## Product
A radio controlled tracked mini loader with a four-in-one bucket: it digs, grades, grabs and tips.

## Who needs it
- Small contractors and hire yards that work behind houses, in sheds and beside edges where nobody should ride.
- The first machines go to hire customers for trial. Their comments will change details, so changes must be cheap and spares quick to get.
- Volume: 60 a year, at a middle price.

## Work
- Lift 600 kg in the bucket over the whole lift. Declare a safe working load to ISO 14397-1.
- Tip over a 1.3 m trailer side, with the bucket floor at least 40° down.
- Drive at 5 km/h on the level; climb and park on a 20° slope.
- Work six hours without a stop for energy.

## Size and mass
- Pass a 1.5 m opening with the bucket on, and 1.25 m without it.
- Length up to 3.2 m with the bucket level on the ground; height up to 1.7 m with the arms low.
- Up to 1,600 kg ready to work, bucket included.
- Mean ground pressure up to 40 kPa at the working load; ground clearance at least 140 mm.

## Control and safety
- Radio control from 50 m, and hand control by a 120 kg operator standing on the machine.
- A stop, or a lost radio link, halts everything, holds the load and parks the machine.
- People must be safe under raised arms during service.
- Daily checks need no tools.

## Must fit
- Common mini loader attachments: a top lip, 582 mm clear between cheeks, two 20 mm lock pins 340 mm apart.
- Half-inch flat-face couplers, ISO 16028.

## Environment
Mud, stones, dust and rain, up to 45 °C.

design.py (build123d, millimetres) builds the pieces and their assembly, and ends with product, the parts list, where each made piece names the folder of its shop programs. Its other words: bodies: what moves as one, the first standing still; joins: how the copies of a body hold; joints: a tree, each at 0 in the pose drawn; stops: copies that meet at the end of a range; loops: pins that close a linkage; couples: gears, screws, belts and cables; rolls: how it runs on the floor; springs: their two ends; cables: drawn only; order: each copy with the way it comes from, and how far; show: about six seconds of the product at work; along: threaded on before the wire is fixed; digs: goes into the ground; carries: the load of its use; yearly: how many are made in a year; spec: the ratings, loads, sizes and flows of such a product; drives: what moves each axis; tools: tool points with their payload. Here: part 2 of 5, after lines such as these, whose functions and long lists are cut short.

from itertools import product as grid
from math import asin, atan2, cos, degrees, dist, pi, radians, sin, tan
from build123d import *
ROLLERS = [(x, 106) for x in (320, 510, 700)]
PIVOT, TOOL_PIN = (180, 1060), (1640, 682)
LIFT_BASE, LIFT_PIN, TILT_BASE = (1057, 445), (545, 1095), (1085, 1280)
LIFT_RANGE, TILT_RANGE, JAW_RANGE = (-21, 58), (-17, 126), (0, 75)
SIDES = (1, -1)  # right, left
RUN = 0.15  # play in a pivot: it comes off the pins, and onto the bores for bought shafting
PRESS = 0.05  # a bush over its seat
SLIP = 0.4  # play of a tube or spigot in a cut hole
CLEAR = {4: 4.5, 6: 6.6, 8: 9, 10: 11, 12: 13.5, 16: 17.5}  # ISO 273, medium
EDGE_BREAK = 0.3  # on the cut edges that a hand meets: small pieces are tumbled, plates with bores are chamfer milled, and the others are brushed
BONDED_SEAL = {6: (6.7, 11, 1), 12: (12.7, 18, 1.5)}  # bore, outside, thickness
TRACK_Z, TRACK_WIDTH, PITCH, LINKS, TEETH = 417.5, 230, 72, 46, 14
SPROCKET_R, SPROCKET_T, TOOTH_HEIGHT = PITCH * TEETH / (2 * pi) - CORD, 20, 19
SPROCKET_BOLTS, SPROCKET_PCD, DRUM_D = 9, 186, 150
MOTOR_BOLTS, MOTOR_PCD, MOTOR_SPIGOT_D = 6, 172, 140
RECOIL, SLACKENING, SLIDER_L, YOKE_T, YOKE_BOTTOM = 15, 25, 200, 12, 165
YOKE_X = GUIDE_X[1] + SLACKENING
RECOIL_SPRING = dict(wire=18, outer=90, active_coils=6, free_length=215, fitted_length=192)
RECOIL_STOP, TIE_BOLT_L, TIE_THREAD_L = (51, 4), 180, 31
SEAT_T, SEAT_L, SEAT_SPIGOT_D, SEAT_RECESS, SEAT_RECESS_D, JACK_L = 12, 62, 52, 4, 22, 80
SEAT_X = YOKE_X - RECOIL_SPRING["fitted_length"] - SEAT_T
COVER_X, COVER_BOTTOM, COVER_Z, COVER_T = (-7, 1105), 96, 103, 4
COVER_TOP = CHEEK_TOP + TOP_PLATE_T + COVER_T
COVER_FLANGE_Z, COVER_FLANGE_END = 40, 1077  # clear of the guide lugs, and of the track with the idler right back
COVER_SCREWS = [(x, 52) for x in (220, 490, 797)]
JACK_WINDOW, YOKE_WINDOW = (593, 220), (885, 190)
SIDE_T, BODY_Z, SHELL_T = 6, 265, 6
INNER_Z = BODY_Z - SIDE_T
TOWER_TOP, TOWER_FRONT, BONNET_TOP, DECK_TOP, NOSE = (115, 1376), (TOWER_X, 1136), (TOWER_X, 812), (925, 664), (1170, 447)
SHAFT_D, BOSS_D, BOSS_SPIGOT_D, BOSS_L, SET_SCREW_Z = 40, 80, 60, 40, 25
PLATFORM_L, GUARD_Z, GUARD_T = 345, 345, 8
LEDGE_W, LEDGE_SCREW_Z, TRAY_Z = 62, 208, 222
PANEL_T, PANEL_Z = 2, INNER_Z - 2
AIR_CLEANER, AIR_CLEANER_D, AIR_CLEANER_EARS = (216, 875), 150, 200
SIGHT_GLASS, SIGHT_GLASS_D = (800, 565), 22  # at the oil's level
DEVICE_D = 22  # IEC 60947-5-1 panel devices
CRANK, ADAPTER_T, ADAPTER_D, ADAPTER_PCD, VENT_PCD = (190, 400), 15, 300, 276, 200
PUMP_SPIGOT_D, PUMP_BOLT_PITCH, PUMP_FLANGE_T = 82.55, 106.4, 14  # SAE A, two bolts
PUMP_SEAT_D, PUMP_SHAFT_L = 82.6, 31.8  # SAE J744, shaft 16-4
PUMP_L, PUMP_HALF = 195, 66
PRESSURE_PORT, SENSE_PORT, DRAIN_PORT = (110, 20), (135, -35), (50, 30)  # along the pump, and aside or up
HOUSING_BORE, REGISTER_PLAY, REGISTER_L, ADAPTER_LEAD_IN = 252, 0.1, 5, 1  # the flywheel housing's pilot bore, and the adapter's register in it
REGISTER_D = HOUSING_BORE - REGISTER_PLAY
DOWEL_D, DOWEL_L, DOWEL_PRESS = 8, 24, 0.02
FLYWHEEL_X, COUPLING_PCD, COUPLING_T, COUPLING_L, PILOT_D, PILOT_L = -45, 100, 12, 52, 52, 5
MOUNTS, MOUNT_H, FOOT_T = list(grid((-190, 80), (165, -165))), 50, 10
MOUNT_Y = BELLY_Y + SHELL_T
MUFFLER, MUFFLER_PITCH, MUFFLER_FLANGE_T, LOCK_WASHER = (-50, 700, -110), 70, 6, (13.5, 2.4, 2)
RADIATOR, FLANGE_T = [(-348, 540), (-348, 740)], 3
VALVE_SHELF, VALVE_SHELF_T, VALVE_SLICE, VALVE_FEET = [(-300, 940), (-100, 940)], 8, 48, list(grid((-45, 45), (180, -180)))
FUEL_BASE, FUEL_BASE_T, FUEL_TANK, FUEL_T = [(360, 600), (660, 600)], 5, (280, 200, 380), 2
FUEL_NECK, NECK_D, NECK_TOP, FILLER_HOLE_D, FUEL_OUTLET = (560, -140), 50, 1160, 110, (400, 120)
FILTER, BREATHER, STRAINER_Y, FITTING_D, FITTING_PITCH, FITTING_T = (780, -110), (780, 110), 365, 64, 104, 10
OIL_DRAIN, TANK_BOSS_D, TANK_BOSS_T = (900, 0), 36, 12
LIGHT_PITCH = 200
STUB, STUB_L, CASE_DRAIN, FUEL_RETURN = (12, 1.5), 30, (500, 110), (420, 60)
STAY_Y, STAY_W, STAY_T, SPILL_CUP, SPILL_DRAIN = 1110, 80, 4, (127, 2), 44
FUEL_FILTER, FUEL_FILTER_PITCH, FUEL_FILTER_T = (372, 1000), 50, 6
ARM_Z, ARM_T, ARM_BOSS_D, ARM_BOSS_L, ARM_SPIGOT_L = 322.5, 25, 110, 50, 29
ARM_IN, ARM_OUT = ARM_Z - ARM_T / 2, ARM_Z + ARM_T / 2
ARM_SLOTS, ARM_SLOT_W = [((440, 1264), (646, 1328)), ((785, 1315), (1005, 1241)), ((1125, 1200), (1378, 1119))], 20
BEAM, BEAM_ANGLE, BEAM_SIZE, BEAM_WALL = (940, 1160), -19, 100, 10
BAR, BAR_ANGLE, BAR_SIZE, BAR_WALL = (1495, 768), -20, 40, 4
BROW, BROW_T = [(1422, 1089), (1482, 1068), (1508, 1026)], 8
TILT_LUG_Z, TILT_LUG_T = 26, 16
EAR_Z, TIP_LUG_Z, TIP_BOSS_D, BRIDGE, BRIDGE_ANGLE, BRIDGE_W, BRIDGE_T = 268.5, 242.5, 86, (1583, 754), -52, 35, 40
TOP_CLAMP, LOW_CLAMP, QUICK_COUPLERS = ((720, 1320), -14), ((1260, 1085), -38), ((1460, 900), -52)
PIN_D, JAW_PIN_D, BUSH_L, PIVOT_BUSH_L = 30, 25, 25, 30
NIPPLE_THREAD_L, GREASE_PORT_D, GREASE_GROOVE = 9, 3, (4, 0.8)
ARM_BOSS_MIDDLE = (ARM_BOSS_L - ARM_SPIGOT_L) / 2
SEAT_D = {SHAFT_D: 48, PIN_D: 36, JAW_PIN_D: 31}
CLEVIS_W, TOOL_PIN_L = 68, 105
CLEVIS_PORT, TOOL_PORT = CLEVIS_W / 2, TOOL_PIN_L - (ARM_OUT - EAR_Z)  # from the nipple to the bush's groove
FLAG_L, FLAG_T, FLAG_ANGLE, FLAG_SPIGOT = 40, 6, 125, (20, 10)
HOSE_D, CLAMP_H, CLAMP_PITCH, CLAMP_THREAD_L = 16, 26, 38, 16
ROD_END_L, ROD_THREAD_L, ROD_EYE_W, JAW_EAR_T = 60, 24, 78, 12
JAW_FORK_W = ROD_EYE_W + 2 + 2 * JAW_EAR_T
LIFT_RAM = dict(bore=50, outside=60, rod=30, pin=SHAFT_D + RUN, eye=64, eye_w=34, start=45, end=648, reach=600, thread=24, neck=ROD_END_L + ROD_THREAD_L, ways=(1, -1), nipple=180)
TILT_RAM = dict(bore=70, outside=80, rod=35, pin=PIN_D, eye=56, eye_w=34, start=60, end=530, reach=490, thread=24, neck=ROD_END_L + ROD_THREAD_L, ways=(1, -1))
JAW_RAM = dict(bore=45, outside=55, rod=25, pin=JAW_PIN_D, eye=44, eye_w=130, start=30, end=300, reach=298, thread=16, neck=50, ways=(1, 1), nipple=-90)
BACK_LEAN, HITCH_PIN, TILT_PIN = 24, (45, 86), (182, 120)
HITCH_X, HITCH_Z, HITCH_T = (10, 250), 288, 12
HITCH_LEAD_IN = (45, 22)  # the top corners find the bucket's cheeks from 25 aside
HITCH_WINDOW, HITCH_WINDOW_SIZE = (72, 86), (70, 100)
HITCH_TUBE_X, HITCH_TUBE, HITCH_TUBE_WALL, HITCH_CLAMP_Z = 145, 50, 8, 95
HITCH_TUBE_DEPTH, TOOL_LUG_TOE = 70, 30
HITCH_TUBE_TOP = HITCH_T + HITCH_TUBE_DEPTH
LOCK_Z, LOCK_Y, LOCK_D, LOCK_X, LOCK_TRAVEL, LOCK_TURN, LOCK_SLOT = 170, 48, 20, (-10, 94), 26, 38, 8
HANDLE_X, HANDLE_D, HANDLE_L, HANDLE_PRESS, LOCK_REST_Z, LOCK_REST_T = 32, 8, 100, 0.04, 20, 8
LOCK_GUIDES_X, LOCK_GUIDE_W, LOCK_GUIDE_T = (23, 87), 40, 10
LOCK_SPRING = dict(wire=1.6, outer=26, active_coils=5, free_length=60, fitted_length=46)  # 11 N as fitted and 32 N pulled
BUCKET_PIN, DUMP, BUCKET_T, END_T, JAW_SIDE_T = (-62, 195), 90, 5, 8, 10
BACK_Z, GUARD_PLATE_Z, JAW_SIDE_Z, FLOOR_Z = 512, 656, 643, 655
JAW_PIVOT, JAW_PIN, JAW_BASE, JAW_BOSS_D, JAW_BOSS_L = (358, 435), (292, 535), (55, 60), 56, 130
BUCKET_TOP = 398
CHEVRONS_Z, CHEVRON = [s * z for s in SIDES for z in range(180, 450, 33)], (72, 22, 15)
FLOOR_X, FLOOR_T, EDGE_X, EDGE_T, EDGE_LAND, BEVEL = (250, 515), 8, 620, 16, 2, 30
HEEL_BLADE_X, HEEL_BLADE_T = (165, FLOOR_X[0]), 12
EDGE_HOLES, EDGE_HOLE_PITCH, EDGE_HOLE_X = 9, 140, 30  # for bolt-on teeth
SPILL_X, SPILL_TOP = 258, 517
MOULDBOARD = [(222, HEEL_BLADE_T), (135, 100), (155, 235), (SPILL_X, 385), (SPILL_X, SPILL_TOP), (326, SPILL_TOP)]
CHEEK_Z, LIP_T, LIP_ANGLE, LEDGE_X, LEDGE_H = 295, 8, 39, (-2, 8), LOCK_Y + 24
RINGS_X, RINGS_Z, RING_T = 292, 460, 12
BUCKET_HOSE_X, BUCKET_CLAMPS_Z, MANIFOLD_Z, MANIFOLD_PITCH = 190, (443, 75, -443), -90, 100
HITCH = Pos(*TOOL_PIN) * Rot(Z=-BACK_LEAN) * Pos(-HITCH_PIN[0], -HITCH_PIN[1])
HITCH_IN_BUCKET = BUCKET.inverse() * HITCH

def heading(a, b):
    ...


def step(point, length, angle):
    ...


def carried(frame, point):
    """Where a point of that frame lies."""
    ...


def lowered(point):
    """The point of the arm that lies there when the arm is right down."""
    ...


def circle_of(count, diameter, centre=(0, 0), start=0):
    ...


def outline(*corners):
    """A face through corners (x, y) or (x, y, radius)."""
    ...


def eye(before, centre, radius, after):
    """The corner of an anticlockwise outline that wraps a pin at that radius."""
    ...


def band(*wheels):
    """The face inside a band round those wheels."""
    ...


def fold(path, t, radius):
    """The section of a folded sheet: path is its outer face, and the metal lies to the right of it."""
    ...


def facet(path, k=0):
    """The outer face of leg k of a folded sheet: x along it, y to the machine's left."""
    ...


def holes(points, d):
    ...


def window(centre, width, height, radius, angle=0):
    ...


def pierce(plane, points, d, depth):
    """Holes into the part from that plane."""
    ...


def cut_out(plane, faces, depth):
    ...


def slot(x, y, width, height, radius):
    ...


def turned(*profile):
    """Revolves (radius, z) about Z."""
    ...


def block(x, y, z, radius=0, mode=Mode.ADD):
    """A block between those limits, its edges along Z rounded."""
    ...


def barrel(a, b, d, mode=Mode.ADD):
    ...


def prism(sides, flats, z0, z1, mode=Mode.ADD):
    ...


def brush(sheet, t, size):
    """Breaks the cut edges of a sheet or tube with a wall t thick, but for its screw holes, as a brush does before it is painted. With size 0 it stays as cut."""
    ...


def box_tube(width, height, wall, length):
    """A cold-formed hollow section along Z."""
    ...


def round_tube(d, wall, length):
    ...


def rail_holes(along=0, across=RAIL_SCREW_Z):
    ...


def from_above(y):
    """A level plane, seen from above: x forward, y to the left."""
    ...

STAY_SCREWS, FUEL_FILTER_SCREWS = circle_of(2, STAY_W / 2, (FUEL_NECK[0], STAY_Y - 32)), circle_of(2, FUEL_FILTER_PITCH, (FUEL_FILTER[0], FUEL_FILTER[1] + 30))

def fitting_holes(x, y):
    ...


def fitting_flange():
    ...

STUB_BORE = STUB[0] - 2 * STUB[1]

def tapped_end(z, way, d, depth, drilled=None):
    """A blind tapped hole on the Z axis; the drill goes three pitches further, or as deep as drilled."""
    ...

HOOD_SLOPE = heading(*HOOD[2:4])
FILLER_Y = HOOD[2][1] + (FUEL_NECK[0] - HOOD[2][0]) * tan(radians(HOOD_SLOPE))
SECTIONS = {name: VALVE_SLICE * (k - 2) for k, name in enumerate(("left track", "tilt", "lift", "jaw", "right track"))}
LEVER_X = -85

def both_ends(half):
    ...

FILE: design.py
def make_spring_seat():
    """The tie bolt cages the spring between it and the yoke, so that the jack sets the track's tension and not the preload."""
    rim, spigot = RECOIL_SPRING["outer"] / 2, SEAT_SPIGOT_D / 2
    with BuildPart() as seat:
        turned((0, SEAT_RECESS), (SEAT_RECESS_D / 2, SEAT_RECESS), (SEAT_RECESS_D / 2, 0), (rim - 1, 0), (rim, 1), (rim, SEAT_T), (spigot, SEAT_T), (spigot, SEAT_L - 1),
               (spigot - 1, SEAT_L), (0, SEAT_L))
        tapped_end(SEAT_L, -1, 16, TIE_THREAD_L)
    return seat.part


def make_recoil_stop():
    """It guides the spring, and meets the seat before the coils close."""
    return round_tube(*RECOIL_STOP, YOKE_X - SEAT_X - SEAT_L - RECOIL)


def coil(spring):
    return round_tube(spring["outer"], spring["wire"], spring["fitted_length"])


def make_recoil_spring():
    return coil(RECOIL_SPRING)


def track_cover(right, edge):
    top, (rear, front) = COVER_TOP, COVER_X
    face = Plane.XY.offset(COVER_Z)
    below_bend = top - 11
    side_view = outline((rear, COVER_BOTTOM, 10), (front, COVER_BOTTOM, 28), (front, below_bend, 20), (COVER_FLANGE_END, below_bend), (COVER_FLANGE_END, top), (rear, top))
    with BuildPart() as cover:
        extrude(Plane.YZ.offset(rear) * fold([(COVER_BOTTOM, COVER_Z), (top, COVER_Z), (top, COVER_FLANGE_Z)], COVER_T, 5), amount=front - rear, dir=(1, 0, 0))
        extrude(side_view, amount=COVER_Z, dir=(0, 0, 1), mode=Mode.INTERSECT)
        cut_out(face, [slot(*JACK_WINDOW, 80, 46, 5), slot(*YOKE_WINDOW, 216, 76, 22)], COVER_T)
        pierce(face, [(x, COVER_BOTTOM) for x, _ in ROLLERS], 26, COVER_T)
        pierce(from_above(top), [(x, -z) for x, z in COVER_SCREWS], CLEAR[8], COVER_T)
        if not right:
            mirror(about=Plane.XY, mode=Mode.REPLACE)
        brush(cover, COVER_T, edge)
    return cover.part


def make_right_track_cover(edge=EDGE_BREAK):
    return track_cover(True, edge)


def make_left_track_cover(edge=EDGE_BREAK):
    return track_cover(False, edge)


HUB_FLANGE = (TRACK_Z - SPROCKET_T / 2 - 24 - BODY_Z, TRACK_Z - SPROCKET_T / 2 - BODY_Z)
MOTOR_PORTS, MOTOR_PORT_Y, MOTOR_PORT_Z = (-22, 22), 68, -33
SMALL_PORT_D, SMALL_PORT_H = 20, 4  # the boss of a G1/4 port, ISO 1179
MOTOR_R, MOTOR_BACK, MOTOR_DRAIN_Y, BRAKE_PORT_ANGLE = 56, -58, 40, 30


def brake_port(beyond):
    """A point on the axis of a motor's brake port, that far out from its face."""
    return *step((0, 0), MOTOR_R + SMALL_PORT_H + beyond, BRAKE_PORT_ANGLE), MOTOR_PORT_Z


def drain_port(beyond):
    return 0, MOTOR_DRAIN_Y, MOTOR_BACK - SMALL_PORT_H - beyond


def make_motor_case():
    """Two work ports on top, the brake's release port beside them, and the case drain high in the end cover; all pass through the spigot's hole."""
    with BuildPart() as case:
        turned((0, MOTOR_BACK), (MOTOR_R - 4, MOTOR_BACK), (MOTOR_R, MOTOR_BACK + 4), (MOTOR_R, -SIDE_T), (MOTOR_SPIGOT_D / 2, -SIDE_T), (MOTOR_SPIGOT_D / 2, 0), (100, 0), (100, 26), (72, 30),
               (72, HUB_FLANGE[0] - 1), (40, HUB_FLANGE[0] - 1), (40, HUB_FLANGE[1] + 30), (0, HUB_FLANGE[1] + 30))
        for x in MOTOR_PORTS:
            barrel((x, 30, MOTOR_PORT_Z), (x, MOTOR_PORT_Y - 8, MOTOR_PORT_Z), 24)
        for port in (brake_port, drain_port):
            barrel(port(-2 * SMALL_PORT_H), port(0), SMALL_PORT_D)
        for x, y in circle_of(MOTOR_BOLTS, MOTOR_PCD):
            barrel((x, y, 0), (x, y, 26), 12, Mode.SUBTRACT)
    return case.part


def make_motor_hub():
    back, face = HUB_FLANGE
    with BuildPart() as hub:
        turned((40.05, back), (106, back), (106, face), (DRUM_D / 2, face), (DRUM_D / 2, face + 48), (DRUM_D / 2 - 6, face + 54), (18, face + 54), (18, face + 59),
               (0, face + 59), (0, face + 31), (40.05, face + 31))
        for x, y in circle_of(SPROCKET_BOLTS, SPROCKET_PCD):
            barrel((x, y, back), (x, y, face), 12, Mode.SUBTRACT)
    return hub.part


# ================================================================ arms
KNEE = [lowered((NOSE[0] + GUARD_T, y)) for y in (505, 381)]
TOOL_FLAG, TILT_FLAG_ANGLE = step(TOOL_PIN, FLAG_L, FLAG_ANGLE), 215


def arm(right):
    shin, heel, neck = (1625, 822), (280, 994), (335, 1228)
    with BuildPart() as plate:
        with BuildSketch():
            add(outline((*heel, 80), (478, 1066, 40), (522, 1056, 40), (572, 1058, 30), (596, 1104, 40), (642, 1140, 50), (720, 1109, 100), (1183, 968, 300),
                        (*KNEE[0], 30), (*KNEE[1], 14), eye(KNEE[1], TOOL_PIN, 48, shin), (*shin, 150), (1580, 915, 200), (1484, 1072, 30), (1432, 1092, 12),
                        (1432, 1156, 36), (688, 1398, 70), (372, 1284, 30), (*neck, 25), eye(neck, PIVOT, 88, heel)))
            for a, b in ARM_SLOTS:
                window(((a[0] + b[0]) / 2, (a[1] + b[1]) / 2), dist(a, b) + ARM_SLOT_W, ARM_SLOT_W, ARM_SLOT_W / 2 - 2, heading(a, b))
            window(BEAM, BEAM_SIZE - 2 * BEAM_WALL, BEAM_SIZE - 2 * BEAM_WALL, BEAM_WALL, BEAM_ANGLE)
            holes([PIVOT], BOSS_D + SLIP)
            holes([LIFT_PIN], SEAT_D[PIN_D])
            holes([TOOL_PIN], PIN_D)
            holes([TOOL_FLAG], 8)
        extrude(amount=ARM_T / 2, both=True)
        for (x, y), _ in [TOP_CLAMP] + [LOW_CLAMP, QUICK_COUPLERS] * right:
            barrel((x, y, -ARM_T / 2), (x, y, CLAMP_THREAD_L - ARM_T / 2), 8, Mode.SUBTRACT)
            barrel((x, y, -ARM_T / 2), (x, y, CLAMP_THREAD_L + 4 - ARM_T / 2), 6.8, Mode.SUBTRACT)
        if not right:
            mirror(about=Plane.XY, mode=Mode.REPLACE)
    return plate.part


def make_right_arm():
    return arm(True)


def make_left_arm():
    return arm(False)


def make_arm_boss():
    seat, out, spigot = SEAT_D[SHAFT_D] / 2, ARM_BOSS_D / 2, BOSS_D / 2
    with BuildPart() as boss:
        turned((seat + 1, -ARM_SPIGOT_L), (spigot - 1, -ARM_SPIGOT_L), (spigot, 1 - ARM_SPIGOT_L), (spigot, 0), (out, 0), (out, ARM_BOSS_L - 3),
               (out - 3, ARM_BOSS_L), (seat + 1, ARM_BOSS_L), (seat, ARM_BOSS_L - 1), (seat, 1 - ARM_SPIGOT_L))
        grease_way(out, ARM_BOSS_MIDDLE)
    return boss.part


def grease_way(radius, z, angle=0):
    """From a nipple's M6 thread to the bore of an eye, or to the room between two bushes."""
    mouth = (*step((0, 0), radius, angle), z)
    barrel((0, 0, z), mouth, 5, Mode.SUBTRACT)
    barrel((*step(mouth, -NIPPLE_THREAD_L, angle), z), mouth, 6, Mode.SUBTRACT)


def sleeve(outside, bore, length):
    out, inside, end = outside / 2, bore / 2, length / 2
    with BuildPart() as ring:
        turned(*both_ends([(out, end - 0.8), (out - 0.8, end), (inside + 0.5, end), (inside, end - 0.5)]))
    return ring.part


def make_pivot_bush():
    return sleeve(SEAT_D[SHAFT_D] + PRESS, SHAFT_D + RUN, PIVOT_BUSH_L)


def make_pin_bush():
    """Hardened and ground, for 100 N/mm2 at the tilt rod; its groove takes the grease round the pin."""
    width, depth = GREASE_GROOVE
    with BuildPart() as bush:
        add(sleeve(SEAT_D[PIN_D] + PRESS, PIN_D, BUSH_L))
        barrel((0, 0, -width / 2), (0, 0, width / 2), PIN_D + 2 * depth, Mode.SUBTRACT)
    return bush.part


def make_jaw_bush():
    return sleeve(SEAT_D[JAW_PIN_D] + PRESS, JAW_PIN_D, BUSH_L)


TIP_BOSS_L = ARM_IN - EAR_Z - ARM_T / 2 - 1


def make_tip_boss():
    return sleeve(TIP_BOSS_D, PIN_D, TIP_BOSS_L)


def make_arm_beam():
    return box_tube(BEAM_SIZE, BEAM_SIZE, BEAM_WALL, 2 * ARM_IN)


def make_arm_bar():
    return box_tube(BAR_SIZE, BAR_SIZE, BAR_WALL, 2 * ARM_IN)


def make_arm_brow(edge=EDGE_BREAK):
    with BuildPart() as brow:
        extrude(fold(BROW, BROW_T, 12), amount=ARM_IN, both=True)
        brush(brow, BROW_T, edge)
    return brow.part


def make_tilt_lug():
    chin, crest = (1003, 1066), (985, 1308)
    with BuildPart() as lug:
        with BuildSketch():
            add(outline((849, 1114, 20), (*chin, 20), eye(chin, TILT_BASE, 38, crest), (*crest, 15), (972, 1264, 15), (900, 1258, 20), (870, 1215, 20)))
            window(BEAM, BEAM_SIZE + SLIP, BEAM_SIZE + SLIP, 2 * BEAM_WALL, BEAM_ANGLE)
            holes([TILT_BASE], PIN_D)
            holes([step(TILT_BASE, FLAG_L, TILT_FLAG_ANGLE)], 8)
        extrude(amount=TILT_LUG_T / 2, both=True)
    return lug.part


def make_tip_lug():
    with BuildPart() as lug:
        with BuildSketch():
            add(band((TOOL_PIN, TIP_BOSS_D / 2), (BRIDGE, 32)))
            holes([TOOL_PIN], PIN_D)
        extrude(amount=ARM_T / 2, both=True)
    return lug.part


BRIDGE_L = ARM_IN - TIP_LUG_Z - ARM_T / 2


def make_tip_bridge():
    """It carries the tip lug, and stops the tool plate's ear at both ends of the tilt."""
    with BuildPart() as bridge:
        with BuildSketch():
            Rectangle(BRIDGE_W, BRIDGE_T)
        extrude(amount=BRIDGE_L / 2, both=True)
    return bridge.part


def pin(d, length, port=0):
    """Its flag is welded on the spigot at z = 0; grease goes in at the other end, and comes out port further on."""
    r, spigot, proud = (d - RUN) / 2, FLAG_SPIGOT[0] / 2, FLAG_SPIGOT[1]
    with BuildPart() as bar:
        turned((0, -length), (r - 1.5, -length), (r, 1.5 - length), (r, -0.5), (r - 0.5, 0), (spigot, 0), (spigot, proud - 1), (spigot - 1, proud), (0, proud))
        if port:
            tapped_end(-length, 1, 6, NIPPLE_THREAD_L, port + GREASE_PORT_D)
            barrel((0, 0, port - length), (0, r, port - length), GREASE_PORT_D, Mode.SUBTRACT)
    return bar.part


def make_clevis_pin():
    return pin(PIN_D, CLEVIS_W, CLEVIS_PORT)


def make_tool_pin():
    return pin(PIN_D, TOOL_PIN_L, TOOL_PORT)


def make_jaw_pin():
    return pin(JAW_PIN_D, GUARD_PLATE_Z + END_T / 2 - BACK_Z)


def make_jaw_rod_pin():
    return pin(JAW_PIN_D, JAW_FORK_W)


def make_pin_flag():
    with BuildPart() as flag:
        with BuildSketch():
            add(band(((0, 0), 21), ((FLAG_L, 0), 13)))
            holes([(0, 0)], FLAG_SPIGOT[0] + SLIP)
            holes([(FLAG_L, 0)], CLEAR[8])
        extrude(amount=FLAG_T)
    return flag.part


# ================================================================ cylinders, each along X from its pin
def ram_ports(ram):
    """The tips of the two elbows."""
    return [(x + way * 30, -ram["outside"] / 2 - 16, 0) for x, way in zip((ram["start"] + 25, ram["end"] - 45), ram["ways"])]


def ram_barrel(ram):
    start, end, out, bore = ram["start"], ram["end"], ram["outside"] / 2, ram["bore"] / 2
    with BuildPart() as tube:
        revolve(outline((start, 0), (start, out - 4), (start + 4, out), (end - 2, out), (end, out - 2), (end, ram["rod"] / 2 + 0.05),
                        (end - 35, ram["rod"] / 2 + 0.05), (end - 35, bore), (start + 12, bore), (start + 12, 0)), Axis.X)
        block((0, start + 2), (-ram["eye"] / 2 + 6, ram["eye"] / 2 - 6), (-15, 15))
        barrel((0, 0, -ram["eye_w"] / 2), (0, 0, ram["eye_w"] / 2), ram["eye"])
        barrel((0, 0, -ram["eye_w"]), (0, 0, ram["eye_w"]), ram["pin"], Mode.SUBTRACT)
        if "nipple" in ram:
            grease_way(ram["eye"] / 2, 0, ram["nipple"])
        for (x, y, _), way in zip(ram_ports(ram), ram["ways"]):
            barrel((x - way * 30, 2 - out, 0), (x - way * 30, y - 10, 0), 22)
            barrel((x - way * 30, y, 0), (x, y, 0), 18)
    return tube.part


def ram_rod(ram):
    """Piston, rod and threaded end; the pin of the rod's end lies at the origin."""
    piston, rod, stud, back, neck = ram["bore"] / 2 - 0.05, ram["rod"] / 2, ram["thread"] / 2, -ram["reach"], -ram["neck"]
    with BuildPart() as part:
        revolve(outline((back, 0), (back, piston), (back + 30, piston), (back + 30, rod), (neck, rod), (neck, stud), (neck + ROD_THREAD_L - 2, stud), (neck + ROD_THREAD_L - 2, 0)), Axis.X)
    return part.part


def make_rod_clevis():
    half, nose, neck = CLEVIS_W / 2, PIN_D / 2 + 11, -ROD_END_L - ROD_THREAD_L
    with BuildPart() as clevis:
        extrude(outline((neck, 5 - nose), (-56, -nose), (nose, -nose, nose), (nose, nose, nose), (-56, nose), (neck, nose - 5)), amount=half, both=True)
        extrude(Plane.XZ * outline((neck, -21), (-60, -half), (nose, -half), (nose, half), (-60, half), (neck, 21)), amount=nose, both=True, mode=Mode.INTERSECT)
        block((-56, nose), (-nose, nose), (-ARM_T / 2 - 1, ARM_T / 2 + 1), mode=Mode.SUBTRACT)
        barrel((0, 0, -half), (0, 0, half), PIN_D, Mode.SUBTRACT)
        barrel((-FLAG_L, 0, half - 14), (-FLAG_L, 0, half), 8, Mode.SUBTRACT)
        barrel((neck, 0, 0), (-ROD_END_L, 0, 0), LIFT_RAM["thread"], Mode.SUBTRACT)
    return clevis.part


def make_rod_eye():
    neck = -JAW_RAM["neck"]
    with BuildPart() as end:
        barrel((0, 0, -ROD_EYE_W / 2), (0, 0, ROD_EYE_W / 2), JAW_RAM["eye"])
        barrel((neck, 0, 0), (0, 0, 0), 28)
        barrel((0, 0, -ROD_EYE_W), (0, 0, ROD_EYE_W), JAW_PIN_D, Mode.SUBTRACT)
        barrel((neck, 0, 0), (neck + ROD_THREAD_L, 0, 0), JAW_RAM["thread"], Mode.SUBTRACT)
        grease_way(JAW_RAM["eye"] / 2, 0, JAW_RAM["nipple"])
    return end.part


def make_lift_barrel():
    return ram_barrel(LIFT_RAM)


def make_lift_rod():
    return ram_rod(LIFT_RAM)


def make_tilt_barrel():
    return ram_barrel(TILT_RAM)


def make_tilt_rod():
    return ram_rod(TILT_RAM)


def make_jaw_barrel():
    return ram_barrel(JAW_RAM)


def make_jaw_rod():
    return ram_rod(JAW_RAM)


# ================================================================ tool plate
def make_tool_plate():
    (low, high), (run, rise) = HITCH_X, HITCH_LEAD_IN
    half = [(low, -HITCH_Z, 6), (high - run, -HITCH_Z, 20), (high, rise - HITCH_Z, 6)]
    with BuildPart() as plate:
        with BuildSketch():
            add(outline(*half, *[(x, -y, radius) for x, y, radius in half[::-1]]))
            for s in SIDES:
                window((HITCH_WINDOW[0], s * HITCH_WINDOW[1]), *HITCH_WINDOW_SIZE, 14)
        extrude(amount=HITCH_T)
    return plate.part


def stop_face(tilt, side):
    """Where that side of a tip bridge lies on the tool plate at that tilt: its end toward the pin, then the other."""
    arms = HITCH.inverse() * Pos(*TOOL_PIN) * Rot(Z=-tilt) * Pos(*TOOL_PIN).inverse()
    return [carried(arms * Pos(*BRIDGE) * Rot(Z=BRIDGE_ANGLE), (x, side * BRIDGE_T / 2)) for x in (BRIDGE_W / 2 + 5, 5 - BRIDGE_W / 2)]


def make_tool_ear():
    """Its heel is the dump stop, and its horn the roll-back stop."""
    heel, horn = stop_face(TILT_RANGE[0], -1), stop_face(TILT_RANGE[1], 1)
    with BuildPart() as ear:
        with BuildSketch():
            add(outline((HITCH_X[0] + 4, HITCH_T), (212, HITCH_T), (175, 20, 6), (173, HITCH_TUBE_TOP + 3, 8), (*horn[1], 5), horn[0], eye(horn[0], HITCH_PIN, 40, heel[0]), heel[0], (*heel[1], 5),
                        (heel[1][0], 58, 20)))
            holes([HITCH_PIN], SEAT_D[PIN_D])
        extrude(amount=ARM_T / 2, both=True)
    return ear.part


def make_tool_tube():
    with BuildPart() as tube:
        add(box_tube(HITCH_TUBE, HITCH_TUBE_DEPTH, HITCH_TUBE_WALL, 2 * EAR_Z - ARM_T))
        barrel((0, 0, HITCH_CLAMP_Z), (0, HITCH_TUBE_DEPTH, HITCH_CLAMP_Z), 8, Mode.SUBTRACT)
    return tube.part


def make_tool_lug():
    front, radius = 186, 36
    half, top = (HITCH_TUBE + SLIP) / 2, HITCH_TUBE_TOP
    with BuildPart() as lug:
        with BuildSketch():
            add(outline((TOOL_LUG_TOE, HITCH_T), (HITCH_TUBE_X - half, HITCH_T), (HITCH_TUBE_X - half, top, 2 * HITCH_TUBE_WALL), (HITCH_TUBE_X + half, top, 2 * HITCH_TUBE_WALL),
                        (HITCH_TUBE_X + half, HITCH_T), (front, HITCH_T), (front, 62, 8), step(TILT_PIN, radius, -40), step(TILT_PIN, radius, 160), (134, 92, 20), (108, 90, 15),
                        (TOOL_LUG_TOE, HITCH_T + 8)))
            with Locations(TILT_PIN):
                Circle(radius)
            holes([TILT_PIN], SEAT_D[PIN_D])
        extrude(amount=ARM_T / 2, both=True)
    return lug.part


def make_lock_guide():
    half = LOCK_GUIDE_W / 2
    with BuildPart() as guide:
        with BuildSketch():
            add(outline((-half, HITCH_T), (half, HITCH_T), (half, LOCK_Y + half + 2, 16), (-half, LOCK_Y + half + 2, 16)))
            holes([(0, LOCK_Y)], LOCK_D + 0.5)
        extrude(amount=LOCK_GUIDE_T / 2, both=True)
    return guide.part


def make_lock_pin():
    """The handle's hole lies along the tool plate, on the pin's neutral axis."""
    tip, end, r = *LOCK_X, LOCK_D / 2
    with BuildPart() as bar:
        turned((0, tip), (r - 3, tip), (r, tip + 8), (r, end - 1), (r - 1, end), (0, end))
        barrel((-r, 0, HANDLE_X), (r, 0, HANDLE_X), HANDLE_D - HANDLE_PRESS, Mode.SUBTRACT)
    return bar.part


def make_lock_rest():
    """Pulled up and turned, a lock's handle lands on the undercut face, where the spring keeps it, and the pin stays out."""
    foot, lip, top = HANDLE_X + 2, HANDLE_X + LOCK_TRAVEL - HANDLE_D / 2 - 1, LOCK_Y - HANDLE_D / 2 - 1
    with BuildPart() as rest:
        extrude(outline((foot, HITCH_T), (lip - 4, HITCH_T), (lip - 4, top - 16, 6), (lip, top, 1.5), (foot, top, 6)), amount=LOCK_REST_T / 2, both=True)
    return rest.part


def make_lock_spring():
    return coil(LOCK_SPRING)


# ================================================================ bucket
BACK_FOOT = carried(HITCH_IN_BUCKET, (0, 0))
BACK_FOOT_LOW = carried(HITCH_IN_BUCKET, (-16, 0))
BACK_HEAD = step(BACK_FOOT, (BUCKET_TOP - BACK_FOOT[1]) / cos(radians(BACK_LEAN)), 90 - BACK_LEAN)
BACK_SHELL = [(HEEL_BLADE_X[0], 7), (22, 7), BACK_FOOT_LOW, BACK_HEAD, (SPILL_X, BUCKET_TOP)]
BUCKET_BOLTS_Z = [*BUCKET_CLAMPS_Z, *[MANIFOLD_Z + s * MANIFOLD_PITCH / 2 for s in SIDES]]
JAW_FLAG_ANGLE = 250
JAW_FLAGS = [step(JAW_PIVOT, FLAG_L, JAW_FLAG_ANGLE), step(JAW_BASE, FLAG_L, 0)]

def make_bucket_back():
    with BuildPart() as back:
        extrude(fold(BACK_SHELL, BUCKET_T, 10), amount=BACK_Z, both=True)
        pierce(from_above(BUCKET_TOP), [(BUCKET_HOSE_X, -z) for z in BUCKET_BOLTS_Z], CLEAR[8], BUCKET_T)
    return back.part


def make_mouldboard(edge=EDGE_BREAK):
    """Its upper leg is the spill guard."""
    span, depth, width = CHEVRON
    with BuildPart() as board:
        extrude(fold(MOULDBOARD, BUCKET_T, 6), amount=BACK_Z, both=True)
        vees = [outline((-span / 2, z + way * depth / 2), (0, z - way * depth / 2), (span / 2, z + way * depth / 2), (span / 2, z + way * (depth / 2 + width)),
                        (0, z - way * (depth / 2 - width)), (-span / 2, z + way * (depth / 2 + width))) for z in CHEVRONS_Z for way in [-1 if z > 0 else 1]]
        cut_out(facet(MOULDBOARD, 3), vees, BUCKET_T)
        brush(board, BUCKET_T, edge)
    return board.part


def blade(width, t, half):
    """A wear strip whose top is bevelled down to a land."""
    run = (t - EDGE_LAND) / tan(radians(BEVEL))
    with BuildPart() as strip:
        extrude(Plane.XZ * outline((0, 0), (width, 0), (width, EDGE_LAND), (width - run, t), (0, t)), amount=half, both=True)
    return strip.part


def make_heel_blade():
    return blade(HEEL_BLADE_X[1] - HEEL_BLADE_X[0], HEEL_BLADE_T, BACK_Z)


def make_cutting_edge(edge=EDGE_BREAK):
    with BuildPart() as strip:
        add(blade(EDGE_X - FLOOR_X[1], EDGE_T, FLOOR_Z))
        pierce(Plane.XY.offset(EDGE_T), [(EDGE_HOLE_X, EDGE_HOLE_PITCH * (k - (EDGE_HOLES - 1) / 2)) for k in range(EDGE_HOLES)], CLEAR[16], EDGE_T)
        brush(strip, EDGE_T, edge)
    return strip.part


def make_bucket_end():
    throat, crown = (330, 375), (335, 524)
    with BuildPart() as end:
        with BuildSketch():
            add(outline((16, 1, 10), (244, 1), (244, 30, 10), (272, 340, 30), (*throat, 20), eye(throat, JAW_PIVOT, 36, crown), (*crown, 8), (256, 524, 10),
                        (116, 406, 20), (-16, 106, 20)))
            holes([JAW_PIVOT, JAW_BASE], JAW_PIN_D)
            window((BUCKET_HOSE_X, BUCKET_TOP + CLAMP_H / 2 + 1), 64, 26, 12)
        extrude(amount=END_T / 2, both=True)
    return end.part


POCKET_WEB = [(40, 22), (236, 22), (262, 335)]


def make_pocket_web():
    """It carries the cylinder guard. Its foot floors the pocket, and takes the thrust of the shut jaw."""
    with BuildPart() as web:
        extrude(fold(POCKET_WEB, END_T, 18), amount=(GUARD_PLATE_Z - END_T / 2 - BACK_Z - END_T) / 2, both=True)
    return web.part


def make_cylinder_guard():
    with BuildPart() as guard:
        with BuildSketch():
            add(outline((26, 10, 15), (246, 10, 6), (338, 255, 80), (420, 360, 30), (408, 465, 40), (340, 497, 60), (262, 497, 120), (156, 438, 200), (76, 325, 300), (-8, 112, 12)))
            holes([JAW_PIVOT, JAW_BASE], JAW_PIN_D)
            holes(JAW_FLAGS, 8)
            for k, (centre, angle) in grid(range(3), (((104, 140), 88), ((78, 178), 38))):
                window(step(centre, 72 * k, 63), 40, 15, 7, angle)
        extrude(amount=END_T / 2, both=True)
    return guard.part


LIP_HEEL = HITCH_X[1] + HITCH_T / tan(radians(LIP_ANGLE))
LIP_KNEE = step((LIP_HEEL, 0), 62, 180 - LIP_ANGLE)
LIP = [(LIP_HEEL, 0), LIP_KNEE, step(LIP_KNEE, 30, 160)]


def make_mount_lip(edge=EDGE_BREAK):
    """The tool plate's top edge hooks under it."""
    with BuildPart() as lip:
        extrude(fold(LIP, LIP_T, 18), amount=CHEEK_Z - END_T / 2, both=True)
        cut_out(facet(LIP, 1), [slot(15, 0, 28, 36, 10)], LIP_T)
        brush(lip, LIP_T, edge)
    return lip.part


def make_mount_cheek():
    with BuildPart() as cheek:
        extrude(outline((0, 0), (284, 0), (228, 52, 15), (186, 66, 6), (0, 10)), amount=END_T / 2, both=True)
    return cheek.part


def make_mount_ledge(edge=EDGE_BREAK):
    """Its slots take the lock pins wherever the bucket hangs between its cheeks."""
    with BuildPart() as ledge:
        with BuildSketch():
            add(outline((-215, 0), (215, 0), (215, LEDGE_H, 15), (-215, LEDGE_H, 15)))
            with Locations(*[(s * LOCK_Z, LOCK_Y) for s in SIDES]):
                SlotCenterToCenter(LOCK_SLOT, LOCK_D + 0.5, mode=Mode.SUBTRACT)
        extrude(amount=(LEDGE_X[1] - LEDGE_X[0]) / 2, both=True)
        brush(ledge, LEDGE_X[1] - LEDGE_X[0], edge)
    return ledge.part


def make_lifting_ring():
    with BuildPart() as ring:
        with BuildSketch():
            add(outline((-32, 0), (32, 0), (32, 54, 31), (-32, 54, 31)))
            holes([(0, 26)], 32)
        extrude(amount=RING_T / 2, both=True)
    return ring.part


def make_jaw_floor(edge=EDGE_BREAK):
    with BuildPart() as floor:
        with BuildSketch():
            add(slot(sum(FLOOR_X) / 2, 0, FLOOR_X[1] - FLOOR_X[0], 2 * FLOOR_Z, 0))
        extrude(amount=FLOOR_T)
        brush(floor, FLOOR_T, edge)
    return floor.part


def make_jaw_side():
    brow, back = (440, 300), (288, 330)
    with BuildPart() as side:
        with BuildSketch():
            add(outline((FLOOR_X[0] + 4, FLOOR_T), (FLOOR_X[1], FLOOR_T), (FLOOR_X[1], EDGE_T), (594, EDGE_T), (594, 30, 8), (*brow, 60), eye(brow, JAW_PIVOT, 50, back), (*back, 60)))
            holes([JAW_PIVOT], JAW_BOSS_D + SLIP)
        extrude(amount=JAW_SIDE_T / 2, both=True)
    return side.part


def make_jaw_ear():
    """The outer one lies on the jaw's side, and is welded to it round its rim."""
    with BuildPart() as ear:
        with BuildSketch():
            add(band((JAW_PIVOT, 41), (JAW_PIN, 24)))
            holes([JAW_PIVOT], JAW_BOSS_D + SLIP)
            holes([JAW_PIN], JAW_PIN_D)
            holes([step(JAW_PIN, FLAG_L, heading(JAW_PIN, JAW_PIVOT))], 8)
        extrude(amount=JAW_EAR_T / 2, both=True)
    return ear.part


def make_jaw_boss():
    with BuildPart() as boss:
        add(sleeve(JAW_BOSS_D, SEAT_D[JAW_PIN_D], JAW_BOSS_L))
        grease_way(JAW_BOSS_D / 2, 0)
    return boss.part


# ================================================================ made pieces under the covers
DOWEL, ADAPTER_VENTS = (0, ADAPTER_PCD / 2), circle_of(3, VENT_PCD, start=270)


def make_pump_adapter():
    """Its register centres it in the flywheel housing, and is cut in one set-up with the pump's seat; a dowel in a clearance hole lets it go on one way only."""
    seat, register, rim, lead = PUMP_SEAT_D / 2, REGISTER_D / 2, ADAPTER_D / 2, ADAPTER_LEAD_IN
    face, through = Plane.XY.offset(ADAPTER_T), ADAPTER_T + REGISTER_L
    with BuildPart() as adapter:
        turned((seat, -REGISTER_L), (register - lead, -REGISTER_L), (register, lead - REGISTER_L), (register, 0), (rim, 0), (rim, ADAPTER_T), (seat + lead, ADAPTER_T), (seat, ADAPTER_T - lead))
        pierce(face, circle_of(2, PUMP_BOLT_PITCH), 10, through)
        pierce(face, circle_of(6, ADAPTER_PCD), CLEAR[10], ADAPTER_T)
        pierce(face, [DOWEL], CLEAR[DOWEL_D], ADAPTER_T)
        pierce(face, ADAPTER_VENTS, CLEAR[6], through)
    return adapter.part


def make_valve_shelf():
    with BuildPart() as shelf:
        with BuildSketch():
            RectangleRounded(dist(*VALVE_SHELF), 2 * TRAY_Z, 6)
            holes(rail_holes(across=LEDGE_SCREW_Z), CLEAR[8])
            holes(VALVE_FEET, 8)
        extrude(amount=-VALVE_SHELF_T)
    return shelf.part


FUEL = tuple(facet(FUEL_BASE).origin)[:2]
FUEL_TAP = (FUEL_OUTLET[0] - FUEL[0], -FUEL_OUTLET[1])


def make_fuel_tank_floor():
    with BuildPart() as floor:
        with BuildSketch():
            RectangleRounded(dist(*FUEL_BASE), 2 * TRAY_Z, 6)
            holes(rail_holes(across=LEDGE_SCREW_Z), CLEAR[8])
            holes([FUEL_TAP], TANK_BOSS_D + SLIP)
        extrude(amount=-FUEL_BASE_T)
    return floor.part


def make_fuel_tank_shell():
    length, height, width = FUEL_TANK
    with BuildPart() as shell:
        extrude(fold([(-length / 2, 0), (-length / 2, height), (length / 2, height), (length / 2, 0)], FUEL_T, 4), amount=width / 2, both=True)
        pierce(from_above(height), [(FUEL_NECK[0] - FUEL[0], -FUEL_NECK[1])], NECK_D - 4, FUEL_T)
        pierce(from_above(height), [(FUEL_RETURN[0] - FUEL[0], -FUEL_RETURN[1])], STUB_BORE, FUEL_T)
    return shell.part


def make_fuel_tank_end():
    half, height = FUEL_TANK[0] / 2 + 3, FUEL_TANK[1] + 3
    with BuildPart() as end:
        extrude(outline((-half, 0), (half, 0), (half, height, 9), (-half, height, 9)), amount=FUEL_T / 2, both=True)
    return end.part


def make_fuel_neck():
    return round_tube(NECK_D, FUEL_T, NECK_TOP - FUEL[1] - FUEL_TANK[1])


def make_neck_stay():
    """It holds the neck to the left side, and is the spill cup's floor. The origin is on the neck's axis, and y runs to the side."""
    wall, half, rim = INNER_Z + FUEL_NECK[1], STAY_W / 2, SPILL_CUP[0] / 2 + 4
    with BuildPart() as stay:
        extrude(Plane.YZ * fold([(0, 0), (wall, 0), (wall, -48)], STAY_T, 5), amount=half, both=True)
        barrel((0, 0, -STAY_T), (0, 0, 0), 2 * rim)
        pierce(Plane.XY, [(0, 0)], NECK_D + SLIP, STAY_T)
        pierce(Plane.XY, [(0, SPILL_DRAIN)], STUB_BORE, STAY_T)
        pierce(Plane.XZ.offset(STAY_T - wall), [(x - FUEL_NECK[0], y - STAY_Y) for x, y in STAY_SCREWS], CLEAR[8], STAY_T)
    return stay.part


SPILL_CUP_H = round(FILLER_Y - STAY_Y - 6)


def make_spill_cup():
    """Under the hood's filler hole, it leads what is spilt to a hose through the belly."""
    with BuildPart() as cup:
        add(round_tube(*SPILL_CUP, 2 * SPILL_CUP_H))
        split(bisect_by=Plane((0, 0, SPILL_CUP_H), z_dir=(-sin(radians(HOOD_SLOPE)), 0, cos(radians(HOOD_SLOPE)))), keep=Keep.BOTTOM)
    return cup.part


# ================================================================ bought units
FAN_X, FAN_Y = -490, 200
FEET = [(x - CRANK[0], z) for x, z in MOUNTS]
FOOT_Y = MOUNT_Y + MOUNT_H - CRANK[1]
MUFFLER_SCREWS = [(MUFFLER[0] + s * MUFFLER_PITCH / 2, MUFFLER[2]) for s in SIDES]


def make_engine():
    """The origin is where the crank's axis leaves the flywheel housing."""
    flange_x, flange_y, flange_z = MUFFLER[0] - CRANK[0], MUFFLER[1] - CRANK[1], MUFFLER[2]
    with BuildPart() as engine:
        revolve(outline((0, HOUSING_BORE / 2), (0, ADAPTER_D / 2), (-60, ADAPTER_D / 2), (-75, 110), (-75, 0), (FLYWHEEL_X, 0), (FLYWHEEL_X, 118), (-62, 118), (-62, HOUSING_BORE / 2)), Axis.X)
        barrel((FLYWHEEL_X - PILOT_L - 1, 0, 0), (FLYWHEEL_X, 0, 0), PILOT_D + 0.04, Mode.SUBTRACT)
        crankcase = outline((-165, -70, 15), (-70, -85), (-70, -105, 10), (60, -105, 30), (110, -80), (210, -80), (210, -88), (290, -88, 6), (290, -60), (345, -55, 20),
                            (345, 55, 20), (290, 60), (290, 88, 6), (210, 88), (210, 80), (110, 80), (60, 105, 30), (-70, 105, 10), (-70, 85), (-165, 70, 15))
        extrude(Plane.YZ.offset(-400) * crankcase, amount=328, dir=(1, 0, 0))
        extrude(Plane.YZ.offset(-435) * band(((0, 0), 75), ((FAN_Y, 0), 55), ((110, 70), 65)), amount=36, dir=(1, 0, 0))  # gear case
        for y, z, d in ((0, 0, 110), (FAN_Y, 0, 90), (190, -135, 60)):  # pulleys
            barrel((-468, y, z), (-448, y, z), d)
            barrel((-450, y, z), (-430, y, z), 30)
        extrude(Plane.YZ.offset(-463) * band(((0, 0), 57), ((190, -135), 32), ((FAN_Y, 0), 47)).cut(band(((0, 0), 50), ((190, -135), 25), ((FAN_Y, 0), 40))), amount=10, dir=(1, 0, 0))  # belt
        barrel((FAN_X - 10, FAN_Y, 0), (-466, FAN_Y, 0), 70)
        add([Pos(FAN_X, FAN_Y) * Rot(X=60 * k) * Rot(Y=20) * Solid.make_box(3, 110, 34, Plane((-1.5, 28, -17))) for k in range(6)])  # fan
        barrel((-432, 190, -135), (-320, 190, -135), 105)  # alternator
        block((-380, -360), (150, 200), (-135, -75))
        barrel((-240, 70, -140), (-60, 70, -140), 78)  # starter
        barrel((-200, 122, -130), (-100, 122, -130), 44)
        block((-76, -61), (30, 110), (-140, -60))
        block((-345, -215), (85, 195), (70, 150), 10)  # injection pump
        barrel((-215, 160, 125), (-150, 160, 125), 42)  # stop solenoid and throttle actuator
        block((-76, 0), (175, 205), (-30, 46), 6)
        barrel((-30, 205, 8), (-30, 300, 8), 72)  # oil filter, upright under the hood
        barrel((-85, 50, 96), (-85, 480, 96), 10)  # dipstick
        barrel((-85, 492, 93), (-85, 492, 99), 30)
        block((-380, -100), (228, 278), (80, 185), 14)  # inlet manifold
        barrel((-290, 270, 160), (-290, 300, 160), 42)
        block((-380, -100), (228, 272), (-130, -80), 14)  # exhaust manifold
        block((flange_x - 50, flange_x + 50), (268, flange_y), (flange_z - 22, flange_z + 22))
        barrel((-415, 240, 0), (-415, 325, 0), 34)  # thermostat
        barrel((-420, 150, 110), (-420, 150, 168), 30)  # water pump inlet
        for x, z in FEET:
            s = 1 if z > 0 else -1
            extrude(Plane.YZ.offset(x - 25) * outline((FOOT_Y, s * 190), (FOOT_Y + FOOT_T, s * 190), (FOOT_Y + FOOT_T, s * 125), (-20, s * 117), (-20, s * 100),
                                                      (-60, s * 100), (FOOT_Y, s * 113)), amount=50, dir=(1, 0, 0))
            barrel((x, FOOT_Y, z), (x, FOOT_Y + FOOT_T, z), CLEAR[10], Mode.SUBTRACT)
        for z, y in circle_of(6, ADAPTER_PCD):
            barrel((-18, y, z), (0, y, z), 10, Mode.SUBTRACT)
        barrel((-DOWEL_L / 2, *DOWEL[::-1]), (0, *DOWEL[::-1]), DOWEL_D - DOWEL_PRESS, Mode.SUBTRACT)
        for z, y in circle_of(3, COUPLING_PCD, start=90):
            barrel((FLYWHEEL_X - 18, y, z), (FLYWHEEL_X, y, z), 10, Mode.SUBTRACT)
        for x, z in MUFFLER_SCREWS:
            barrel((x - CRANK[0], flange_y - 14, z), (x - CRANK[0], flange_y, z), 8, Mode.SUBTRACT)
    return engine.part


def make_engine_mount():
    with BuildPart() as mount:
        turned((5, 0), (25, 0), (25, 3), (22, 12), (22, MOUNT_H - 12), (25, MOUNT_H - 3), (25, MOUNT_H), (5, MOUNT_H), (5, MOUNT_H - 19), (0, MOUNT_H - 19), (0, 23), (5, 23))
    return mount.part


def make_coupling():
    with BuildPart() as coupling:
        turned((8, -PILOT_L), (PILOT_D / 2 - 0.5, -PILOT_L), (PILOT_D / 2, 0.5 - PILOT_L), (PILOT_D / 2, 0), (65, 0), (65, COUPLING_T), (28, COUPLING_T), (28, COUPLING_L), (8, COUPLING_L))
        for x, y in circle_of(3, COUPLING_PCD, start=90):
            barrel((x, y, 0), (x, y, COUPLING_T), CLEAR[10], Mode.SUBTRACT)
    return coupling.part


def make_pump():
    with BuildPart() as pump:
        extrude(band(((-PUMP_BOLT_PITCH / 2, 0), 13), ((0, -4), 46), ((PUMP_BOLT_PITCH / 2, 0), 13), ((0, 4), 46)), amount=PUMP_FLANGE_T, dir=(0, 0, 1))
        turned((0, -PUMP_SHAFT_L), (7.95, -PUMP_SHAFT_L), (7.95, -6), (PUMP_SPIGOT_D / 2, -6), (PUMP_SPIGOT_D / 2, 0), (0, 0))
        block((-36, 36), (-46, 46), (PUMP_FLANGE_T, 36), 18)
        block((-PUMP_HALF, PUMP_HALF), (-PUMP_HALF, PUMP_HALF), (36, PUMP_L), 26)
        for s in SIDES:  # room for a socket on the flange's bolts
            block((s * 39, s * 2 * PUMP_HALF), (-14, 14), (36, PUMP_L), 12, Mode.SUBTRACT)
        block((14, 56), (PUMP_HALF - 10, PUMP_HALF + 28), (60, 170), 4)  # load-sensing and torque control
        for (z, aside), d, top in ((PRESSURE_PORT, 30, 14), (SENSE_PORT, 16, 38)):
            barrel((-aside, PUMP_HALF - 2, z), (-aside, PUMP_HALF + top, z), d)
        barrel((2 - PUMP_HALF, DRAIN_PORT[1], DRAIN_PORT[0]), (-PUMP_HALF - 8, DRAIN_PORT[1], DRAIN_PORT[0]), 18)
        barrel((0, 0, PUMP_L), (0, 0, PUMP_L + 20), 42)
        for x, y in circle_of(2, PUMP_BOLT_PITCH):
            barrel((x, y, 0), (x, y, PUMP_FLANGE_T), CLEAR[10], Mode.SUBTRACT)
    return pump.part


VALVE_H, VALVE_PORT_H = 85, 100
VALVE_PORTS = {name: (-42, -14, 14, 42) if name == "lift" else (-28, 28) for name in SECTIONS}
VALVE_END = 3 * VALVE_SLICE
BRAKE_VALVE_L, BRAKE_VALVE_TOP, BRAKE_VALVE_Z, RELEASE_PORT_Y = 116, VALVE_H + 38, (73, 160), 112
PORT_TOP = {name: BRAKE_VALVE_TOP + SMALL_PORT_H if "track" in name else VALVE_PORT_H for name in SECTIONS}


def release_port(s, beyond):
    return BRAKE_VALVE_L / 2 + SMALL_PORT_H + beyond, RELEASE_PORT_Y, s * VALVE_END


def make_valve_bank():
    """Each track section comes with a brake valve flanged on. Its shuttle feeds the motor's brake from the driving line, through a 30 bar reducer;
    its two counterbalance valves, 240 bar at 4.5 to 1, lie between shuttle and motor, and keep that line under pressure downhill.
    In neutral the motor spool opens both lines to the tank, and the brake's springs close it."""
    with BuildPart() as section:
        extrude(outline((-58, 8), (58, 8), (58, 22), (140, 22, 6), (140, 72, 6), (58, 72), (58, VALVE_H, 4), (-58, VALVE_H, 4), (-58, 75), (-102, 75, 10), (-102, 25, 10), (-58, 25)),
                amount=VALVE_SLICE / 2 - 1, both=True)  # lever housing, spool body and coils
        barrel((LEVER_X, 70, 0), (LEVER_X, 290, 0), 10)
        barrel((LEVER_X, 285, 0), (LEVER_X, 325, 0), 24)
    with BuildPart() as bank:
        block((-56, 56), (0, 10), (-192, 192))
        add([Pos(Z=z) * section.part for z in SECTIONS.values()])
        add([Solid.make_cylinder(11, PORT_TOP[name] - VALVE_H, Plane((x, VALVE_H, z), z_dir=(0, 1, 0))) for name, z in SECTIONS.items() for x in VALVE_PORTS[name]])
        block((100, 130), (72, 102), (-116, 116), 4)  # coil plugs
        for s in SIDES:  # inlet and outlet covers
            block((-58, 58), (8, VALVE_H), (s * VALVE_END - 22, s * VALVE_END + 22), 4)
            for y in (62,) if s > 0 else (28, 62):
                barrel((57, y, s * VALVE_END), (80, y, s * VALVE_END), 26)
        for s in SIDES:  # brake valves
            block((-BRAKE_VALVE_L / 2, BRAKE_VALVE_L / 2), (VALVE_H, BRAKE_VALVE_TOP), [s * z for z in BRAKE_VALVE_Z])
            barrel(release_port(s, -2 * SMALL_PORT_H), release_port(s, 0), SMALL_PORT_D)
        for x, z in VALVE_FEET:
            barrel((x, 0, z), (x, 10, z), CLEAR[8], Mode.SUBTRACT)
    return bank.part


def cooler(length, below, proud):
    """A finned core between two tanks, with a flange that lies at z = 0."""
    block((-100, 100), (-PANEL_Z, PANEL_Z), (-FLANGE_T, 0))
    block((-length / 2, length / 2), (-200, 200), (-below, proud), 6)
    for x, y in rail_holes():
        barrel((x, y, -FLANGE_T), (x, y, 0), CLEAR[8], Mode.SUBTRACT)


def make_radiator():
    with BuildPart() as radiator:
        cooler(430, 26, 24)
        cut_out(Plane.XY.offset(24), [slot(x, 0, 8, 360, 0) for x in range(-160, 161, 20)], 6)
        barrel((CRANK[1] + FAN_Y - 640, 0, -50), (CRANK[1] + FAN_Y - 640, 0, -25), 300)  # fan ring, over two thirds of the blades
        barrel((CRANK[1] + FAN_Y - 640, 0, -50), (CRANK[1] + FAN_Y - 640, 0, -26), 292, Mode.SUBTRACT)
        for x, y in ((190, 0), (-190, -150)):
            barrel((x, y, -34), (x, y, -25), 32)
        barrel((214, 120, 2), (236, 120, 2), 44)  # cap
    return radiator.part


def make_oil_cooler():
    with BuildPart() as unit:
        cooler(212, 52, -FLANGE_T)
        barrel((0, 0, -96), (0, 0, -51), 204)  # fan
        barrel((0, 0, -96), (0, 0, -60), 194, Mode.SUBTRACT)
        barrel((0, 0, -112), (0, 0, -59), 80)
        barrel((-70, -165, -72), (-70, -165, -51), 28)
        barrel((105, -FILTER[1], -28), (122, -FILTER[1], -28), 28)
    return unit.part


def make_muffler():
    with BuildPart() as muffler:
        block((-50, 50), (0, MUFFLER_FLANGE_T), (-20, 20))
        barrel((0, 5, 0), (0, 146, 0), 34)
        barrel((0, 130, -17), (0, 130, 50), 36)
        revolve(Pos(0, 130, 90) * outline((-90, 0), (-90, 55, 14), (170, 55, 14), (170, 18), (185, 18), (185, 0)), Axis((0, 130, 90), (1, 0, 0)))
        for x, y in circle_of(2, MUFFLER_PITCH):
            barrel((x, 0, 0), (x, MUFFLER_FLANGE_T, 0), CLEAR[8], Mode.SUBTRACT)
    return muffler.part


AIR_OUTLET_Z = 160 - BODY_Z


def make_air_cleaner():
    r = AIR_CLEANER_D / 2
    with BuildPart() as cleaner:
        turned((0, -145), (50, -145, 8), (50, -70), (r, -60), (r, 22), (r + 3, 22), (r + 3, 30), (r, 30), (r, 92), (r + 3, 92), (r + 3, 112), (r - 2, 112),
               (r - 4, 150, 10), (40, 154), (40, 178, 8), (0, 178))
        extrude(band(*[(p, 14) for p in circle_of(2, AIR_CLEANER_EARS)]), amount=SHELL_T, dir=(0, 0, 1))
        barrel((-40, 0, AIR_OUTLET_Z), (-68, 0, AIR_OUTLET_Z), 42)
        barrel((0, -60, 128), (0, -92, 128), 30)  # dust valve
        for angle in (50, 230, 310):  # clips
            add(Rot(Z=angle) * Solid.make_box(9, 14, 44, Plane((r - 3, -7, 80))))
        for x, y in circle_of(2, AIR_CLEANER_EARS):
            barrel((x, y, 0), (x, y, SHELL_T), CLEAR[6], Mode.SUBTRACT)
    return cleaner.part


def tank_fitting(below, head):
    extrude(fitting_flange(), amount=FITTING_T, dir=(0, 0, 1))
    turned((0, -below), (FITTING_D / 2, -below, 4), (FITTING_D / 2, 1), *head)
    for x, y in fitting_holes(0, 0):
        barrel((x, y, 0), (x, y, FITTING_T), CLEAR[6], Mode.SUBTRACT)


def make_return_filter():
    with BuildPart() as unit:
        tank_fitting(200, [(36, 1), (36, 52, 6), (12, 52), (12, 60), (0, 60)])
        barrel((-30, 0, 32), (-44, 0, 32), 28)
    return unit.part


def make_breather():
    with BuildPart() as unit:
        tank_fitting(90, [(24, 1), (24, 26), (36, 26), (36, 56, 10), (0, 56)])
    return unit.part


def make_strainer():
    with BuildPart() as unit:
        tank_fitting(150, [(21, 1), (21, 24), (0, 24)])
    return unit.part


def make_fuel_cap():
    with BuildPart() as cap:
        turned((0, -20), (NECK_D / 2 - 3, -20), (NECK_D / 2 - 1.6, -17), (NECK_D / 2 - 1.6, 0), (33, 0), (33, 16, 5), (0, 16))
    return cap.part


PLUG_THREAD_L = TANK_BOSS_T + BONDED_SEAL[12][2]


def make_fuel_tap():
    with BuildPart() as tap:
        turned((0, PLUG_THREAD_L), (6, PLUG_THREAD_L), (6, 0), (11, 0), (11, -32, 3), (0, -32))
        barrel((0, 0, -22), (-24, 0, -22), 10)
    return tap.part


def make_drain_plug():
    with BuildPart() as plug:
        turned((0, PLUG_THREAD_L), (6, PLUG_THREAD_L), (6, 0), (0, 0))
        prism(6, 17, -6, 0)
    return plug.part


FUEL_FILTER_PORTS = (30, 58)


def make_fuel_filter():
    """Its head lies at the origin, on a bracket at z = 0; the bowl hangs toward -y."""
    with BuildPart() as unit:
        block((-36, 36), (-15, 42), (0, FUEL_FILTER_T), 6)
        block((-34, 34), (-15, 15), (0, 78), 4)
        add(Pos(0, 0, 44) * Rot(X=90) * Solid.make_cylinder(36, 115).fuse(Solid.make_cylinder(8, 130)))  # element, bowl and water drain
        for z in FUEL_FILTER_PORTS:
            barrel((30, 0, z), (42, 0, z), 10)
        for x, y in FUEL_FILTER_SCREWS:
            barrel((x - FUEL_FILTER[0], y - FUEL_FILTER[1], 0), (x - FUEL_FILTER[0], y - FUEL_FILTER[1], FUEL_FILTER_T), CLEAR[8], Mode.SUBTRACT)
    return unit.part


def make_sight_glass():
    with BuildPart() as glass:
        shank(SIGHT_GLASS_D, 9)
        prism(6, 27, 0, 8)
        barrel((0, 0, 6), (0, 0, 8), 18, Mode.SUBTRACT)
    return glass.part


def make_light_bar():
    with BuildPart() as light:
        block((-16, 16), (-125, 125), (0, 26), 8)
        for s in SIDES:
            barrel((0, s * LIGHT_PITCH / 2, 0), (0, s * LIGHT_PITCH / 2, 14), 6, Mode.SUBTRACT)
    return light.part


ELBOW_Z, ELBOW_L = 20, 42


def make_elbow():
    with BuildPart() as elbow:
        turned((0, -28), (8, -28), (9, -27), (9, 0), (0, 0))
        prism(6, 24, 0, 7)
        barrel((0, 0, 6), (0, 0, ELBOW_Z + 10), 20)
        barrel((0, 0, ELBOW_Z), (ELBOW_L, 0, ELBOW_Z), 19)
    return elbow.part


def make_hose_clamp():
    with BuildPart() as clamp:
        block((-15, 15), (-34, 34), (0, CLAMP_H), 4)
        barrel((0, 0, 0), (0, 0, CLAMP_H), CLEAR[8], Mode.SUBTRACT)
        for s in SIDES:
            barrel((-15, s * CLAMP_PITCH / 2, CLAMP_H / 2), (15, s * CLAMP_PITCH / 2, CLAMP_H / 2), HOSE_D + 0.5, Mode.SUBTRACT)
    return clamp.part


def make_coupler_pair():
    with BuildPart() as pair:
        block((-15, 15), (-38, 38), (0, CLAMP_H), 4)
        for s in SIDES:
            barrel((-42, s * 23, 15), (42, s * 23, 15), 28)
        barrel((0, 0, 0), (0, 0, CLAMP_H), CLEAR[8], Mode.SUBTRACT)
    return pair.part


MANIFOLD_END, COUPLER_L = 95, 64


def tee_coupler(s):
    """A coupler's foot on the tee block; its Z is the way that a hose plugs in from."""
    return Pos(s * CLAMP_PITCH / 2, s * 20, CLAMP_H - 4) * Rot(Y=s * 22)


def make_tee_block():
    """Two tees with flat-face couplers, ISO 16028, half inch; y runs along the bucket."""
    with BuildPart() as tees:
        block((-12, 12), (-62, 62), (0, CLAMP_H), 4)
        for s in SIDES:
            x = s * CLAMP_PITCH / 2
            barrel((x, -MANIFOLD_END, CLAMP_H / 2), (x, MANIFOLD_END, CLAMP_H / 2), 19)
            block((x - 14, x + 14), (s * 20 - 16, s * 20 + 16), (0, CLAMP_H + 4), 4)
            add(tee_coupler(s) * Solid.make_cylinder(11, 30).fuse(Pos(Z=26) * Solid.make_cylinder(18, COUPLER_L - 26)))
            barrel((0, s * MANIFOLD_PITCH / 2, 0), (0, s * MANIFOLD_PITCH / 2, CLAMP_H), CLEAR[8], Mode.SUBTRACT)
    return tees.part


def panel_device(*head):
    with BuildPart() as device:
        turned((0, -42), (9, -42), (9, -18), (DEVICE_D / 2, -18), (DEVICE_D / 2, 0), *head)
    return device.part


def make_stop_button():
    return panel_device((15, 0), (15, 10), (10, 10), (10, 20), (21, 20), (21, 34, 9), (0, 34))
